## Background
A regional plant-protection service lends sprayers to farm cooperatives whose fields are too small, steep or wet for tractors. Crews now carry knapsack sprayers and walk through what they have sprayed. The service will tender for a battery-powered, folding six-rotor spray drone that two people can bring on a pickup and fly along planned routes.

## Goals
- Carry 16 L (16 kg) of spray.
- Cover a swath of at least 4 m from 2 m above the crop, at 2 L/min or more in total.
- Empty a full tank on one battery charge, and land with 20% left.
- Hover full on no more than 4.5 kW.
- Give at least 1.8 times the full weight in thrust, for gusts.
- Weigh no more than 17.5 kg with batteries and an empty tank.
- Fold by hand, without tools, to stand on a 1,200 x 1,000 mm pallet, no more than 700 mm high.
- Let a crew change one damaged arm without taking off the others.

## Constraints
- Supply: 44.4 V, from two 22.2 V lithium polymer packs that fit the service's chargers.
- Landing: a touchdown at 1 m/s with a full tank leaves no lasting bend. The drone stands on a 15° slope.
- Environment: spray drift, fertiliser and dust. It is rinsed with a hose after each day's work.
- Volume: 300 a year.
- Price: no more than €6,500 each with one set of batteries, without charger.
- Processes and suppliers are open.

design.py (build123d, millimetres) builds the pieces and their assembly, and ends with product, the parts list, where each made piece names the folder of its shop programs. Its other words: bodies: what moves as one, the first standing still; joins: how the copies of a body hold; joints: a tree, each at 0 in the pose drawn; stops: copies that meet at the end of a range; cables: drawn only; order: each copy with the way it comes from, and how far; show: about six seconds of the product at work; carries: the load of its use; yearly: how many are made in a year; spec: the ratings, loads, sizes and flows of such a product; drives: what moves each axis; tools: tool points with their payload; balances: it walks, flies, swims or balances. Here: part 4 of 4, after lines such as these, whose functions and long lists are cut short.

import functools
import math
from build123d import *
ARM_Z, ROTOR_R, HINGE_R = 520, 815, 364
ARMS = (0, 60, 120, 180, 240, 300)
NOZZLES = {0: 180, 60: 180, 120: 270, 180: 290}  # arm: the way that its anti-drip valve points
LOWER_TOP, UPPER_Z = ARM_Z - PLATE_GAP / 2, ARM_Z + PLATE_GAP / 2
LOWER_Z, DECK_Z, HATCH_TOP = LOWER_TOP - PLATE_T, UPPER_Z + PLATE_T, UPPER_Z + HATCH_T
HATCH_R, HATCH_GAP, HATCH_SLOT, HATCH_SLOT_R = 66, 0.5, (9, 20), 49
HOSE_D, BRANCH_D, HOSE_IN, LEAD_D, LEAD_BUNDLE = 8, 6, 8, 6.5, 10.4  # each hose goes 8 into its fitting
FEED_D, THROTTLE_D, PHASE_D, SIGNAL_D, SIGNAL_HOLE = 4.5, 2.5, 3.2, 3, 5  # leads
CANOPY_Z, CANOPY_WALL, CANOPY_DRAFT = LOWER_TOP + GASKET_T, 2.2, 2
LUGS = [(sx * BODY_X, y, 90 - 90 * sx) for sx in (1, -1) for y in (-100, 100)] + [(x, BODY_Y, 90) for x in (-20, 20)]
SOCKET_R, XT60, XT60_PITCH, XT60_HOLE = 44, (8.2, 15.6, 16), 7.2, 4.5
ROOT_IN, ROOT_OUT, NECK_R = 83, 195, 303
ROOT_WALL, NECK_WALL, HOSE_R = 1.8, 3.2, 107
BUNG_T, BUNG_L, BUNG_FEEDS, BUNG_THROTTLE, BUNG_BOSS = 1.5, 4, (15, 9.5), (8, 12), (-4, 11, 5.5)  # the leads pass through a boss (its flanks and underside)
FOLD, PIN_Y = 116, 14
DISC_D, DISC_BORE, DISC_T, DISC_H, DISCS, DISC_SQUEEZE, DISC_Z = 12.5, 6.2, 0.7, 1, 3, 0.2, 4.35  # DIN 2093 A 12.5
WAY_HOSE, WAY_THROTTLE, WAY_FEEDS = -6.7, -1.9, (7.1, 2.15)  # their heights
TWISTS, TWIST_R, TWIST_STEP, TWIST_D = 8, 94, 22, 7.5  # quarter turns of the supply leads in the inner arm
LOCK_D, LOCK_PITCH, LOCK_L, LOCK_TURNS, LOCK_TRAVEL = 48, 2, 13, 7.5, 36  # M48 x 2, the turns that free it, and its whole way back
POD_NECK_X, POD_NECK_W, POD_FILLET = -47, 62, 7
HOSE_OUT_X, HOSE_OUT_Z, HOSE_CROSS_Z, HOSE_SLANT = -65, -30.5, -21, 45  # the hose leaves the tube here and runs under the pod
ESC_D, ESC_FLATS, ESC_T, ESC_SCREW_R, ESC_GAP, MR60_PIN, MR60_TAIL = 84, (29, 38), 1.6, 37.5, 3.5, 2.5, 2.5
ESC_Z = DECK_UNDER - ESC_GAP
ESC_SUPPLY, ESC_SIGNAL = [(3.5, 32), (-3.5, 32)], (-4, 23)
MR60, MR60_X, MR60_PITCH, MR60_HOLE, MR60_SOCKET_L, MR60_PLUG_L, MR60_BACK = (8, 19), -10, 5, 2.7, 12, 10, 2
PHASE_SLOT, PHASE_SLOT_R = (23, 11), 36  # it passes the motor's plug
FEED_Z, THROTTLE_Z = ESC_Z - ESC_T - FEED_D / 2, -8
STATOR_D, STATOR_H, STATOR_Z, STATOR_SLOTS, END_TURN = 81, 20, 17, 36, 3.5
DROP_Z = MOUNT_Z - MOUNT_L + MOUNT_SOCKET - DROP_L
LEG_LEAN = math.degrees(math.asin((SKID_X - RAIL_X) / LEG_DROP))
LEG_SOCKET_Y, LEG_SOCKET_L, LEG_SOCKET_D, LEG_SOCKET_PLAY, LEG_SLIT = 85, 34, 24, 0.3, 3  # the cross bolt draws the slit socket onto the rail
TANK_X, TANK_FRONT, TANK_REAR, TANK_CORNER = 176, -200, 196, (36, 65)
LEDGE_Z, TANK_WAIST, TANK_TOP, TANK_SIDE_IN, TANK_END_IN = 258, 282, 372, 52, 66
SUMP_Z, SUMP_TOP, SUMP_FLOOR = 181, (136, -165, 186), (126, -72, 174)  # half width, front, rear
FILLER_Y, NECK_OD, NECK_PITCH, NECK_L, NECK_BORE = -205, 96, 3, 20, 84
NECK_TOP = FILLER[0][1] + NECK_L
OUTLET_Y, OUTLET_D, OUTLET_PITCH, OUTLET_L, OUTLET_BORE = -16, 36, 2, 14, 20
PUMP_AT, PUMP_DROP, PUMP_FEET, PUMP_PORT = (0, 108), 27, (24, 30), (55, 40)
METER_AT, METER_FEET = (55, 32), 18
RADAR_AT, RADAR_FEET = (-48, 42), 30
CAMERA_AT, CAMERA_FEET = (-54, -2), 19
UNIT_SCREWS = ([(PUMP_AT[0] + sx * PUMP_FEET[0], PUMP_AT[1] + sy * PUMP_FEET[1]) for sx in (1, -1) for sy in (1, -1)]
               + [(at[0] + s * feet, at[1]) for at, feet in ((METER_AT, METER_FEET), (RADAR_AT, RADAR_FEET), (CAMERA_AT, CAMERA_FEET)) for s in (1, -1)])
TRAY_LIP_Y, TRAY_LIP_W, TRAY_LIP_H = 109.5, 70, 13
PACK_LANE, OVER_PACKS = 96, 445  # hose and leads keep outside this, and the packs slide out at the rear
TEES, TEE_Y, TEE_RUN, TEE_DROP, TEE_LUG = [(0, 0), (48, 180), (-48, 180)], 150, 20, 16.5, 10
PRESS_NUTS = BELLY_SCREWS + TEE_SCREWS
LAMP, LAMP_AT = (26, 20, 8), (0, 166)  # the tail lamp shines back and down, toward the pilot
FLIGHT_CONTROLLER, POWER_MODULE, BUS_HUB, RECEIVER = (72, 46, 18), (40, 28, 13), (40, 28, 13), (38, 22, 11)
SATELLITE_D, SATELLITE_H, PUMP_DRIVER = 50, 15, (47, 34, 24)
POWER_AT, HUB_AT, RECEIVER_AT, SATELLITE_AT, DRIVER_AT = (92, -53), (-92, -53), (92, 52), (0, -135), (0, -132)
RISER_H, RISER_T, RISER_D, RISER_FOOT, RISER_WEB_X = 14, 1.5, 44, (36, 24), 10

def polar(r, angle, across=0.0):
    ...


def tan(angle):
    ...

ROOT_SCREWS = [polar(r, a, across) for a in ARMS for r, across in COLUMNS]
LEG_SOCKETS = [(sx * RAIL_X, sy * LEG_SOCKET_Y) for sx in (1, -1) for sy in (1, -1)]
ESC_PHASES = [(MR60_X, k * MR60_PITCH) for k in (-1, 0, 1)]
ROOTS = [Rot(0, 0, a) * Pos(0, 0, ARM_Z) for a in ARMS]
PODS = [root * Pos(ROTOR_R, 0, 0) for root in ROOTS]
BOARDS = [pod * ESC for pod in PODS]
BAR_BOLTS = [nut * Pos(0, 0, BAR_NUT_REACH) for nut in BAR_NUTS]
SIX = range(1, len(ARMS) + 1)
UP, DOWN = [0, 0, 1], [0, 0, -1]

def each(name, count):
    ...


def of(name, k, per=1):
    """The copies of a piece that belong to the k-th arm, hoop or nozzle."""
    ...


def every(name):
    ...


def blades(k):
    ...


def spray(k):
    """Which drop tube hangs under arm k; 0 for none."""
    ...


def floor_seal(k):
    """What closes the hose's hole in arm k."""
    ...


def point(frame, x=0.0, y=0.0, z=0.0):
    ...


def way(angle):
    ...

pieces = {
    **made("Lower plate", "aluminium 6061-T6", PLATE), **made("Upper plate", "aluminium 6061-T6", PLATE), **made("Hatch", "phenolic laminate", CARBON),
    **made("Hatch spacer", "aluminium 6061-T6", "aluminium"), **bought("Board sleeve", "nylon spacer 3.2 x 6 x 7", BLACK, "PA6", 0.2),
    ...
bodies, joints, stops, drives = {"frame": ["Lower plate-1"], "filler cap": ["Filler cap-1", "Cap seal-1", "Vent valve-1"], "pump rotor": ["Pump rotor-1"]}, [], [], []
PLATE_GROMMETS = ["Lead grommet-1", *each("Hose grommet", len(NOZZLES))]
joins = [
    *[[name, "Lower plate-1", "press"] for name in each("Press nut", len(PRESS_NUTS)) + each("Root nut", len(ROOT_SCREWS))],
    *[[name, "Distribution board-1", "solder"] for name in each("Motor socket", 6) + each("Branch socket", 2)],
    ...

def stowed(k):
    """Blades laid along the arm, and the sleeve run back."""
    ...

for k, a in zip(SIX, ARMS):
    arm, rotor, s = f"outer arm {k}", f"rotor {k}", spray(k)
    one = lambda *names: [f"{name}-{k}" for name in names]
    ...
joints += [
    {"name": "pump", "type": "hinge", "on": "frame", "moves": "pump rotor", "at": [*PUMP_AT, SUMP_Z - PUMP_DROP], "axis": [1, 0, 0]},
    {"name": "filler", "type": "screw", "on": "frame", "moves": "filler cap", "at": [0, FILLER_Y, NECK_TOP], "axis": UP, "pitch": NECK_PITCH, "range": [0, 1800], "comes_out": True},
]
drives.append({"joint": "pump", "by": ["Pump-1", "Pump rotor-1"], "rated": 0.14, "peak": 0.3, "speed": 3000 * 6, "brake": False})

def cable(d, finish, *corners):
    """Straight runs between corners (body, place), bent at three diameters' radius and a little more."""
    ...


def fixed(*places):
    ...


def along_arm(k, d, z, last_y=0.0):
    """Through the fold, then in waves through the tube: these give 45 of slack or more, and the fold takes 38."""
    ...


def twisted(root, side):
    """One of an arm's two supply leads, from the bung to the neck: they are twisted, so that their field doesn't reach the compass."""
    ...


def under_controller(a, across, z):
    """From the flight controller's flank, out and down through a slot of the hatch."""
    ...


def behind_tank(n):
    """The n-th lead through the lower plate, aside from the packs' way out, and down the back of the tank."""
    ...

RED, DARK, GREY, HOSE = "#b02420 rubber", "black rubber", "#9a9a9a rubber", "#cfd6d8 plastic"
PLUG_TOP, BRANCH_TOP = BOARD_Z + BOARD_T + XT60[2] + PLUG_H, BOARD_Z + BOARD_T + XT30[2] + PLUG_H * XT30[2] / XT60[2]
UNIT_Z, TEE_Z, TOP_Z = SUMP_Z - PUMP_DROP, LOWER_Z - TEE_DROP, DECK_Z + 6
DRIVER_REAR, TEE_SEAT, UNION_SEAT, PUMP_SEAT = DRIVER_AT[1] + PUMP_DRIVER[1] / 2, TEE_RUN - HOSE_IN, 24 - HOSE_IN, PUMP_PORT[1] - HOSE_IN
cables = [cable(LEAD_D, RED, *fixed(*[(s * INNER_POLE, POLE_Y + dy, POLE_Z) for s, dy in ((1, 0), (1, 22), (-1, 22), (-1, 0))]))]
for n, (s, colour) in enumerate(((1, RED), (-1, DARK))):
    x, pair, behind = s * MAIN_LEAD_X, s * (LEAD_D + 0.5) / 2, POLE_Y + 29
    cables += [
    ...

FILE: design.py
for k, a in zip(SIX, ARMS):
    root, board = ROOTS[k - 1], BOARDS[k - 1]
    in_pod = lambda *places: [(f"outer arm {k}", point(PODS[k - 1], *p)) for p in places]
    on_board = lambda *places: [(f"outer arm {k}", point(board, *p)) for p in places]
    for s, colour, bore, z, pad in zip((1, -1), (RED, DARK), BUNG_FEEDS, WAY_FEEDS, ESC_SUPPLY):
        start = [point(root, SOCKET_R, s * XT60_PITCH / 2, up) for up in (PLUG_TOP - ARM_Z, bore)] + [point(root, r, 0, bore) for r in (ROOT_IN - 8, TWIST_R)]
        cables.append(cable(FEED_D, colour, *fixed(*start, *twisted(root, s)), *along_arm(k, FEED_D, z, -pad[0]), *in_pod(*[(POD_NECK_X - dx, -pad[0], FEED_Z) for dx in (14, 4)]), *on_board((*pad, ESC_Z - FEED_Z))))
    cables.append(cable(THROTTLE_D, GREY, *fixed(*under_controller(a, BUNG_THROTTLE[0], ARM_Z + BUNG_THROTTLE[1]), point(root, TWIST_R, *BUNG_THROTTLE), point(root, ROOT_OUT, 9, WAY_THROTTLE)), *along_arm(k, THROTTLE_D, WAY_THROTTLE),
                        *in_pod(*[(POD_NECK_X + dx, 0, z) for dx, z in ((-21, WAY_THROTTLE), (-7, THROTTLE_Z), (11, THROTTLE_Z))]), *on_board((*ESC_SIGNAL, ESC_Z - THROTTLE_Z), (*ESC_SIGNAL, ESC_T))))
    rear, level_z = MR60_X - MR60_BACK + MR60_SOCKET_L + MR60_PLUG_L, ESC_T + MR60[0] / 2
    cables += [cable(PHASE_D, DARK, *on_board((PHASE_SLOT_R, y, ESC_Z - STATOR_Z + END_TURN), (PHASE_SLOT_R, y, level_z + 6), (rear + 7, y, level_z), (rear, y, level_z))) for _, y in ESC_PHASES]
    if spray(k):
        s, (x, y) = (1 if a < 90 else -1), polar(HOSE_R, a)
        feed = [(s * (TEES[1][0] + TEE_SEAT), TEE_Y, TEE_Z), (s * 122, TEE_Y, TEE_Z), (s * 122, 50, TEE_Z)] if a % 180 == 0 else [(s * TEES[1][0], TEE_Y - TEE_SEAT, TEE_Z), (s * TEES[1][0], TEE_Y - TEE_RUN - 8, TEE_Z)]
        cables.append(cable(BRANCH_D, DARK, *fixed(*feed, (x, y, TEE_Z), (x, y, ARM_Z + 1), point(root, ROOT_OUT, 0, WAY_HOSE)), *along_arm(k, BRANCH_D, WAY_HOSE),
                            *in_pod(*[(HOSE_OUT_X + (HOSE_CROSS_Z - z) * tan(HOSE_SLANT), 0, z) for z in (WAY_HOSE, HOSE_OUT_Z)], (0, 0, HOSE_OUT_Z), (0, 0, DROP_Z - HOSE_IN))))
slot = lambda a, z: (*polar(HATCH_SLOT_R, a, -8), z)  # beside an arm's supply leads
UNDER_FEEDS = UPPER_Z - 24
cables += [
    cable(3, DARK, *fixed(*under_controller(60, -8, UNDER_FEEDS), (-2, 76, UNDER_FEEDS), (-20, 100, UPPER_Z - 12), *behind_tank(2), (92, 192, UNIT_Z + 6), (92, METER_AT[1], UNIT_Z + 6), (METER_AT[0] + 12, METER_AT[1], UNIT_Z + 6))),
    cable(3, DARK, *fixed((*polar(86.2, 210, -8), TOP_Z), (*polar(64, 210, -8), TOP_Z), (-64, 0, TOP_Z + 4), slot(180, TOP_Z + 4), slot(180, UNDER_FEEDS), (-10, 80, UNDER_FEEDS), *behind_tank(3),
                          (-88, 178, SUMP_Z - 10), (-88, RADAR_AT[1] + 18, SUMP_Z - 10), (RADAR_AT[0] - 24, RADAR_AT[1] + 18, SUMP_Z - 10))),
    cable(3, DARK, *fixed((*polar(86.7, 30, 5), TOP_Z), (*polar(66, 30, 5), TOP_Z), (0, 66, TOP_Z + 4), slot(120, TOP_Z + 4), slot(120, UPPER_Z - 20), (-11, 80, UPPER_Z - 20), *behind_tank(4),
                          (-94, 182, SUMP_Z - 16), (-94, CAMERA_AT[1], SUMP_Z - 16), (CAMERA_AT[0] - 13, CAMERA_AT[1], SUMP_Z - 16))),
    cable(2.5, GREY, *fixed(*under_controller(240, -8, UNDER_FEEDS), (-14, -62, UNDER_FEEDS), (-2, -85, LOWER_TOP + 20), (-2, DRIVER_REAR, LOWER_TOP + 20))),
    cable(3, DARK, *fixed((*polar(86.2, 330, 6), TOP_Z), (*polar(70, 330, 6), TOP_Z), (54, -18, TOP_Z), (FLIGHT_CONTROLLER[0] / 2, -18, TOP_Z))),
    cable(3, DARK, *fixed((*polar(86.2, 210, 4), TOP_Z), (*polar(70, 210, 4), TOP_Z), (-48, -18, TOP_Z), (-FLIGHT_CONTROLLER[0] / 2, -18, TOP_Z))),
    cable(3, DARK, *fixed((*polar(86.7, 30, -4), TOP_Z), (*polar(70, 30, -4), TOP_Z), (52, 18, TOP_Z), (FLIGHT_CONTROLLER[0] / 2, 18, TOP_Z))),
    cable(3, DARK, *fixed(*[(0, SATELLITE_AT[1] + SATELLITE_D / 2 + dy, TOP_Z + RISER_H) for dy in (0, 12)], (0, -HATCH_R, TOP_Z), (0, -FLIGHT_CONTROLLER[1] / 2, TOP_Z))),
    cable(3, DARK, *fixed((*LAMP_AT, LOWER_Z - 2), (*LAMP_AT, TOP_Z - 2), (0, FLIGHT_CONTROLLER[1] / 2, TOP_Z - 2))),
    cable(HOSE_D, HOSE, *fixed((UNION_SEAT, OUTLET_Y, UNIT_Z), (METER_AT[0], OUTLET_Y, UNIT_Z), (METER_AT[0], METER_AT[1] - UNION_SEAT, UNIT_Z))),
    cable(HOSE_D, HOSE, *fixed((METER_AT[0], METER_AT[1] + UNION_SEAT, UNIT_Z), (PUMP_PORT[0], PUMP_AT[1] - PUMP_SEAT, UNIT_Z))),
    cable(HOSE_D, HOSE, *fixed((PUMP_PORT[0], PUMP_AT[1] + PUMP_SEAT, UNIT_Z),
                               *[(x, TANK_REAR + 18, z) for x, z in ((PUMP_PORT[0], UNIT_Z), (PACK_LANE, TANK_WAIST), (PACK_LANE, OVER_PACKS), (0, TEE_Z))], (0, TEE_Y + TEE_SEAT, TEE_Z))),
    *[cable(HOSE_D, HOSE, *fixed((s * TEE_SEAT, TEE_Y, TEE_Z), (s * (TEES[1][0] - TEE_SEAT), TEE_Y, TEE_Z))) for s in (1, -1)],
]


def put(names, source=None, travel=40, **more):
    names = [names] if isinstance(names, str) else names
    return {"put": names, **({"from": source, "travel": travel} if source else {}), **more}


def group(name, *steps):
    return {"group": name, "steps": list(steps)}


def arm_steps(k):
    a = ARMS[k - 1]
    out, inward, left, right = way(a), way(a + 180), way(a + 90), way(a - 90)
    my = lambda name: f"{name}-{k}"
    upper, lower = zip(of("Bearing outer ring", k, 2), of("Bearing inner ring", k, 2))
    return [
        group(f"bell {k}", put(my("Bell")), put(my("Rotor shaft"), UP, 60), put(my("Magnet ring"), DOWN, 45)),
        # The shaft goes in while a tube can back the upper bearing's inner ring through the post; the lower bearing follows, pushed by both rings at once
        group(f"motor {k}", put(my("Stator post")), put(list(upper), UP, 15), put(my("Stator"), UP), put(my("Wave washer"), UP, 10),
              put(f"@bell {k}", UP, 50), put(list(lower), DOWN, 15), put(my("Shim"), DOWN, 10), put(my("Snap ring"), DOWN, 10)),
        group(f"controller {k}", put(my("Motor controller")), put(my("Phase socket"), DOWN, 15)),
        group(f"cover {k}", put(my("Pod cover")), put(my("Cover ring"), DOWN, 15)),
        # Each lead goes through the empty hole with its plug on; then the slit grommet is opened over the leads, and pushed home along them
        group(f"pod {k}", put(my("Pod housing")), put([my("Pod dowel"), my("Saddle grommet")], DOWN, 15), put(f"@motor {k}", UP, 25), put(of("Motor screw", k, 4), DOWN, 45), put(my("Phase grommet"), DOWN, 35),
              put(of("Controller spacer", k, 3), DOWN, 35), put(my("Thermal pad"), in_place="poured"), put(f"@controller {k}", DOWN, 35), put(of("Cover standoff", k, 3), DOWN, 35),
              put(my("Phase plug"), path=[[(MR60_SOCKET_L / 2 + 0.3) * v for v in right], [0, 0, -35]]), put(my("Pod grommet"), inward, 10), put(my("Cable tie"), in_place="tied"),
              put(f"@cover {k}", DOWN, 20), put(of("Cover screw", k, 3), DOWN, 15)),
        group(f"tongue {k}", put(my("Hinge tongue")), put(my("Knuckle shim"), DOWN, 30), *[put(c, UP, 30) for c in of("Knuckle spring", k, DISCS)]),
        group(f"sleeve {k}", put(my("Lock sleeve")), put(my("Lock ring"), out, 15)),
        group(f"root {k}", put(my("Inner arm")), put(my("Arm boot"), out, 220), put(floor_seal(k), DOWN, 10)),
        group(f"arm {k}", put(my("Hinge fork")), put(f"@tongue {k}", out, 40), put(my("Hinge pin"), UP, 45), put(my("Pin lock"), left, 10), put(f"@sleeve {k}", out, 125),
              put(f"@root {k}", inward, 50), put(my("Tube collar"), out, 40), put(my("Outer tube"), out, 40),
              *[put(list(pair), side, 15) for side, pair in zip((right, left), zip(of("Fork bolt", k, 2), of("Tongue bolt", k, 2)))],
              put(f"@pod {k}", DOWN, 90), put(my("Pod cap"), UP, 30), put(of("Pod clamp screw", k, 4), UP, 25), put(my("Arm bung"), inward, 10)),
        put(f"@arm {k}", UP, 60),
    ]


def propeller_steps(k):
    moulded = [group(f"blade {k}{side}", put(eye), put(name, UP, 20)) for side, name, eye in zip("ab", blades(k), of("Blade insert", k, 2))]
    return [
        *moulded,
        group(f"propeller {k}", put(f"Propeller hub-{k}"), put(of("Pivot bolt", k, 2), DOWN, 30), put(of("Pivot bush", k, 2), UP, 30), put(of("Lower blade washer", k, 2), UP, 30),
              *[put(f"@blade {k}{side}", UP) for side in "ab"], put(of("Upper blade washer", k, 2), UP, 20), put(of("Pivot spring", k, 2), UP, 20), put(f"Hub plate-{k}", UP, 20), put(of("Pivot nut", k, 2), UP, 15)),
        put(f"@propeller {k}", UP, 30),
    ]


def unit_screw_steps():
    """Each screw goes in with its washer on."""
    pairs = zip(every("Unit screw"), each("Unit washer", len(UNIT_SCREWS)))
    return [step for bolt, washer in pairs for step in (group(bolt.lower(), put(bolt), put(washer, UP, 15)), put(f"@{bolt.lower()}", DOWN, 60))]


def hoop_steps(k):
    a = 180 * (k - 1)
    sockets = of("Leg socket", k, 2)
    along = lambda place, **axis: point(Location((0, 0, 0), place.orientation), **axis)
    ends = zip(of("Cross dowel", k, 2), of("Saddle washer", k + 2, 2), of("Bar bolt", k, 2), BAR_BOLTS[2 * k - 2:])
    bolted = [step for dowel, washer, bolt, place in ends for step in (put(dowel, along(place, x=-1), 25), put(washer, along(place, z=1), 10), put(bolt, along(place, z=1), 40))]
    return [
        group(f"hoop {k}", put(f"Hoop-{k}"), put(f"Side bar-{k}", point(Rot(0, 0, a) * Rot(0, -LEG_LEAN, 0), z=-1), 120), *bolted,
              put(sockets[0], path=[[v * LEG_SOCKET_Y for v in way(a - 90)], [0, 0, 40]]), put(sockets[1], path=[[v * LEG_SOCKET_Y for v in way(a + 90)], [0, 0, 40]]),
              put(of("Rail bolt", k, 2), way(a), 35), put(of("Rail nut", k, 2), way(a + 180), 15)),
        put(f"@hoop {k}", DOWN),
    ]


# Leads and hoses are fed in as each arm and unit goes on; the steps list the pieces only
order = [
    put("Lower plate-1"), put(each("Press nut", len(PRESS_NUTS)), UP, 10), put(each("Root nut", len(ROOT_SCREWS)), DOWN, 10), put(PLATE_GROMMETS, DOWN, 10), put("Lamp grommet-1", UP, 10),
    put(each("Canopy lug", len(LUGS)), UP, 25), put(every("Lug screw"), DOWN, 15), put("Canopy gasket-1", UP, 30),
    group("board", put("Distribution board-1"), put(each("Motor socket", 6) + each("Branch socket", 2), UP, 20), put(each("Board sleeve", 6), UP, 15)),
    put("@board", DOWN, 30), put(each("Hatch spacer", 6), UP, 30), put(every("Board screw"), DOWN, 25),
    group("dish", put("Belly-1"), put(each("Belly grommet", 2), way(90), 15)), put("@dish", DOWN, 30),
    put(every("Belly screw"), DOWN, 15), put(["Status lamp-1", *each("Hose tee", 3)], DOWN, 30), put(every("Tee screw"), DOWN, 30),
    *hoop_steps(1), *hoop_steps(2), put(every("Leg screw"), UP, 30), put("Pump driver-1", UP, 30),
    *[step for k in SIX for step in arm_steps(k)],
    put(each("Leg post", len(LEG_SOCKETS)), UP, 60), put("Upper plate-1", UP, 20), put(every("Root screw") + every("Post screw"), UP, 65),
    put(each("Motor plug", 6) + each("Branch plug", 2), UP, 60),
    group("tank", put("Tank-1"), put("Filler neck-1", UP, 15), put("Outlet neck-1", DOWN, 15), put(each("Ledge insert", 4) + each("Sump insert", len(UNIT_SCREWS)), DOWN, 15), put(each("Tray insert", 4), UP, 15),
          put("Outlet filter-1", DOWN), put(["Pump-1", "Pump rotor-1"], DOWN, 20), put(["Flowmeter-1", "Terrain radar-1", "Camera-1"], DOWN, 20), *unit_screw_steps(),
          put(each("Battery tray", 2), UP, 20), put(every("Tray screw"), UP, 60), put(each("Battery pad", 2), UP, 60), put(each("Side pad", 4) + each("End pad", 4), UP, 50)),
    put("@tank", path=[[0, 0, -70], [0, -600, 0]]), put(each("Tank bracket", 4), DOWN, 30), put(each("Saddle washer", 4), UP, 15),
    put(every("Bracket bolt"), UP), put(each("Bracket nut", 4), DOWN, 25), put(every("Tank bolt"), DOWN, 25),
    put(each("Drop mount", len(NOZZLES)), DOWN, 20), put(every("Mount screw"), DOWN, 60), put(each("Drop tube", len(NOZZLES)), DOWN, 20), put(each("Nozzle nut", len(NOZZLES)), DOWN, 20),
    *[put([f"Nozzle body-{s}", f"Nozzle cap-{s}"], DOWN, 20) for s in range(1, len(NOZZLES) + 1)],
    put("Hatch-1", UP, 20), put(every("Hatch screw"), UP, 15),
    put([f"{name}-1" for name in ("Flight controller", "Power module", "Bus hub", "Receiver", "Compass riser")], UP, 20), put("Satellite unit-1", UP, 20),
    group("hood", put("Canopy-1"), put(each("Vent filter", 2), UP, 15)), put("@hood", UP, 80),
    *[put([c for c, lug in zip(every("Canopy screw"), LUGS) if lug[2] == a], point(Rot(0, 0, a) * Rot(0, -CANOPY_DRAFT, 0), x=1), 15) for a in (0, 90, 180)],
    *[step for k in SIX for step in propeller_steps(k)], put(every("Propeller screw"), UP, 30),
    group("lid", put("Filler cap-1"), put("Cap seal-1", DOWN, 25), put("Vent valve-1", UP, 10)), put("@lid", UP, 25),
    # Each pack goes in and out alone, by its handle, at the rear, where its plug is
    *[step for k in (1, 2) for step in (group(f"pack {k}", put(f"Battery pack-{k}"), put(f"Isolator socket-{k}", way(90), 15)), put(f"@pack {k}", path=[[0, 0, TRAY_LIP_H], [0, 400, 0]]))],
    put(each("Battery strap", 4), in_place="tied"), put(each("Isolator plug", 2), way(90), 30),
]

show = [
    {"move": {**{f"rotor {k}": 360 for k in SIX}, "pump": 360}, "seconds": 1},
    {"move": {**{f"rotor {k}": 2520 for k in SIX}, "pump": 2520}, "seconds": 3, "steady": True},
    {"move": {**{f"lock {k}.turn": 360 * LOCK_TURNS for k in SIX}, **{f"lock {k}.slide": LOCK_TURNS * LOCK_PITCH for k in SIX}}, "seconds": 2},
    {"move": {name: value for k in SIX for name, value in stowed(k).items()}, "seconds": 1},
    {"move": {f"fold {k}": FOLD for k in SIX}, "seconds": 2},
]

product = {
    "name": "Six-rotor 16 L folding crop sprayer", "yearly": 300, "pieces": pieces, "bodies": bodies, "joins": joins, "joints": joints, "stops": stops, "drives": drives,
    "tools": [{"on": "Tank-1", "at": [0, 0, TANK_WAIST], "payload_kg": 16}], "balances": True, "cables": cables, "order": order, "show": show,
    "carries": [{"on": ["Tank-1"], "newtons": 160}],
    "spec": {"grams": 17500, "size": [None, None, 600], "volts": 44.4, "watts": 4500,
             # The cap's valve lets air into the tank, which bears only its own head; the pump gives the nozzles 3 bar.
             "flows": [{"of": "water", "bar": 0.02, "in": [0, FILLER_Y, NECK_TOP - NECK_L / 2], "out": [22, OUTLET_Y, UNIT_Z], "bore": 3}],
             "loads": [{"in": "Tank-1", "bar": 0.02}]},
}
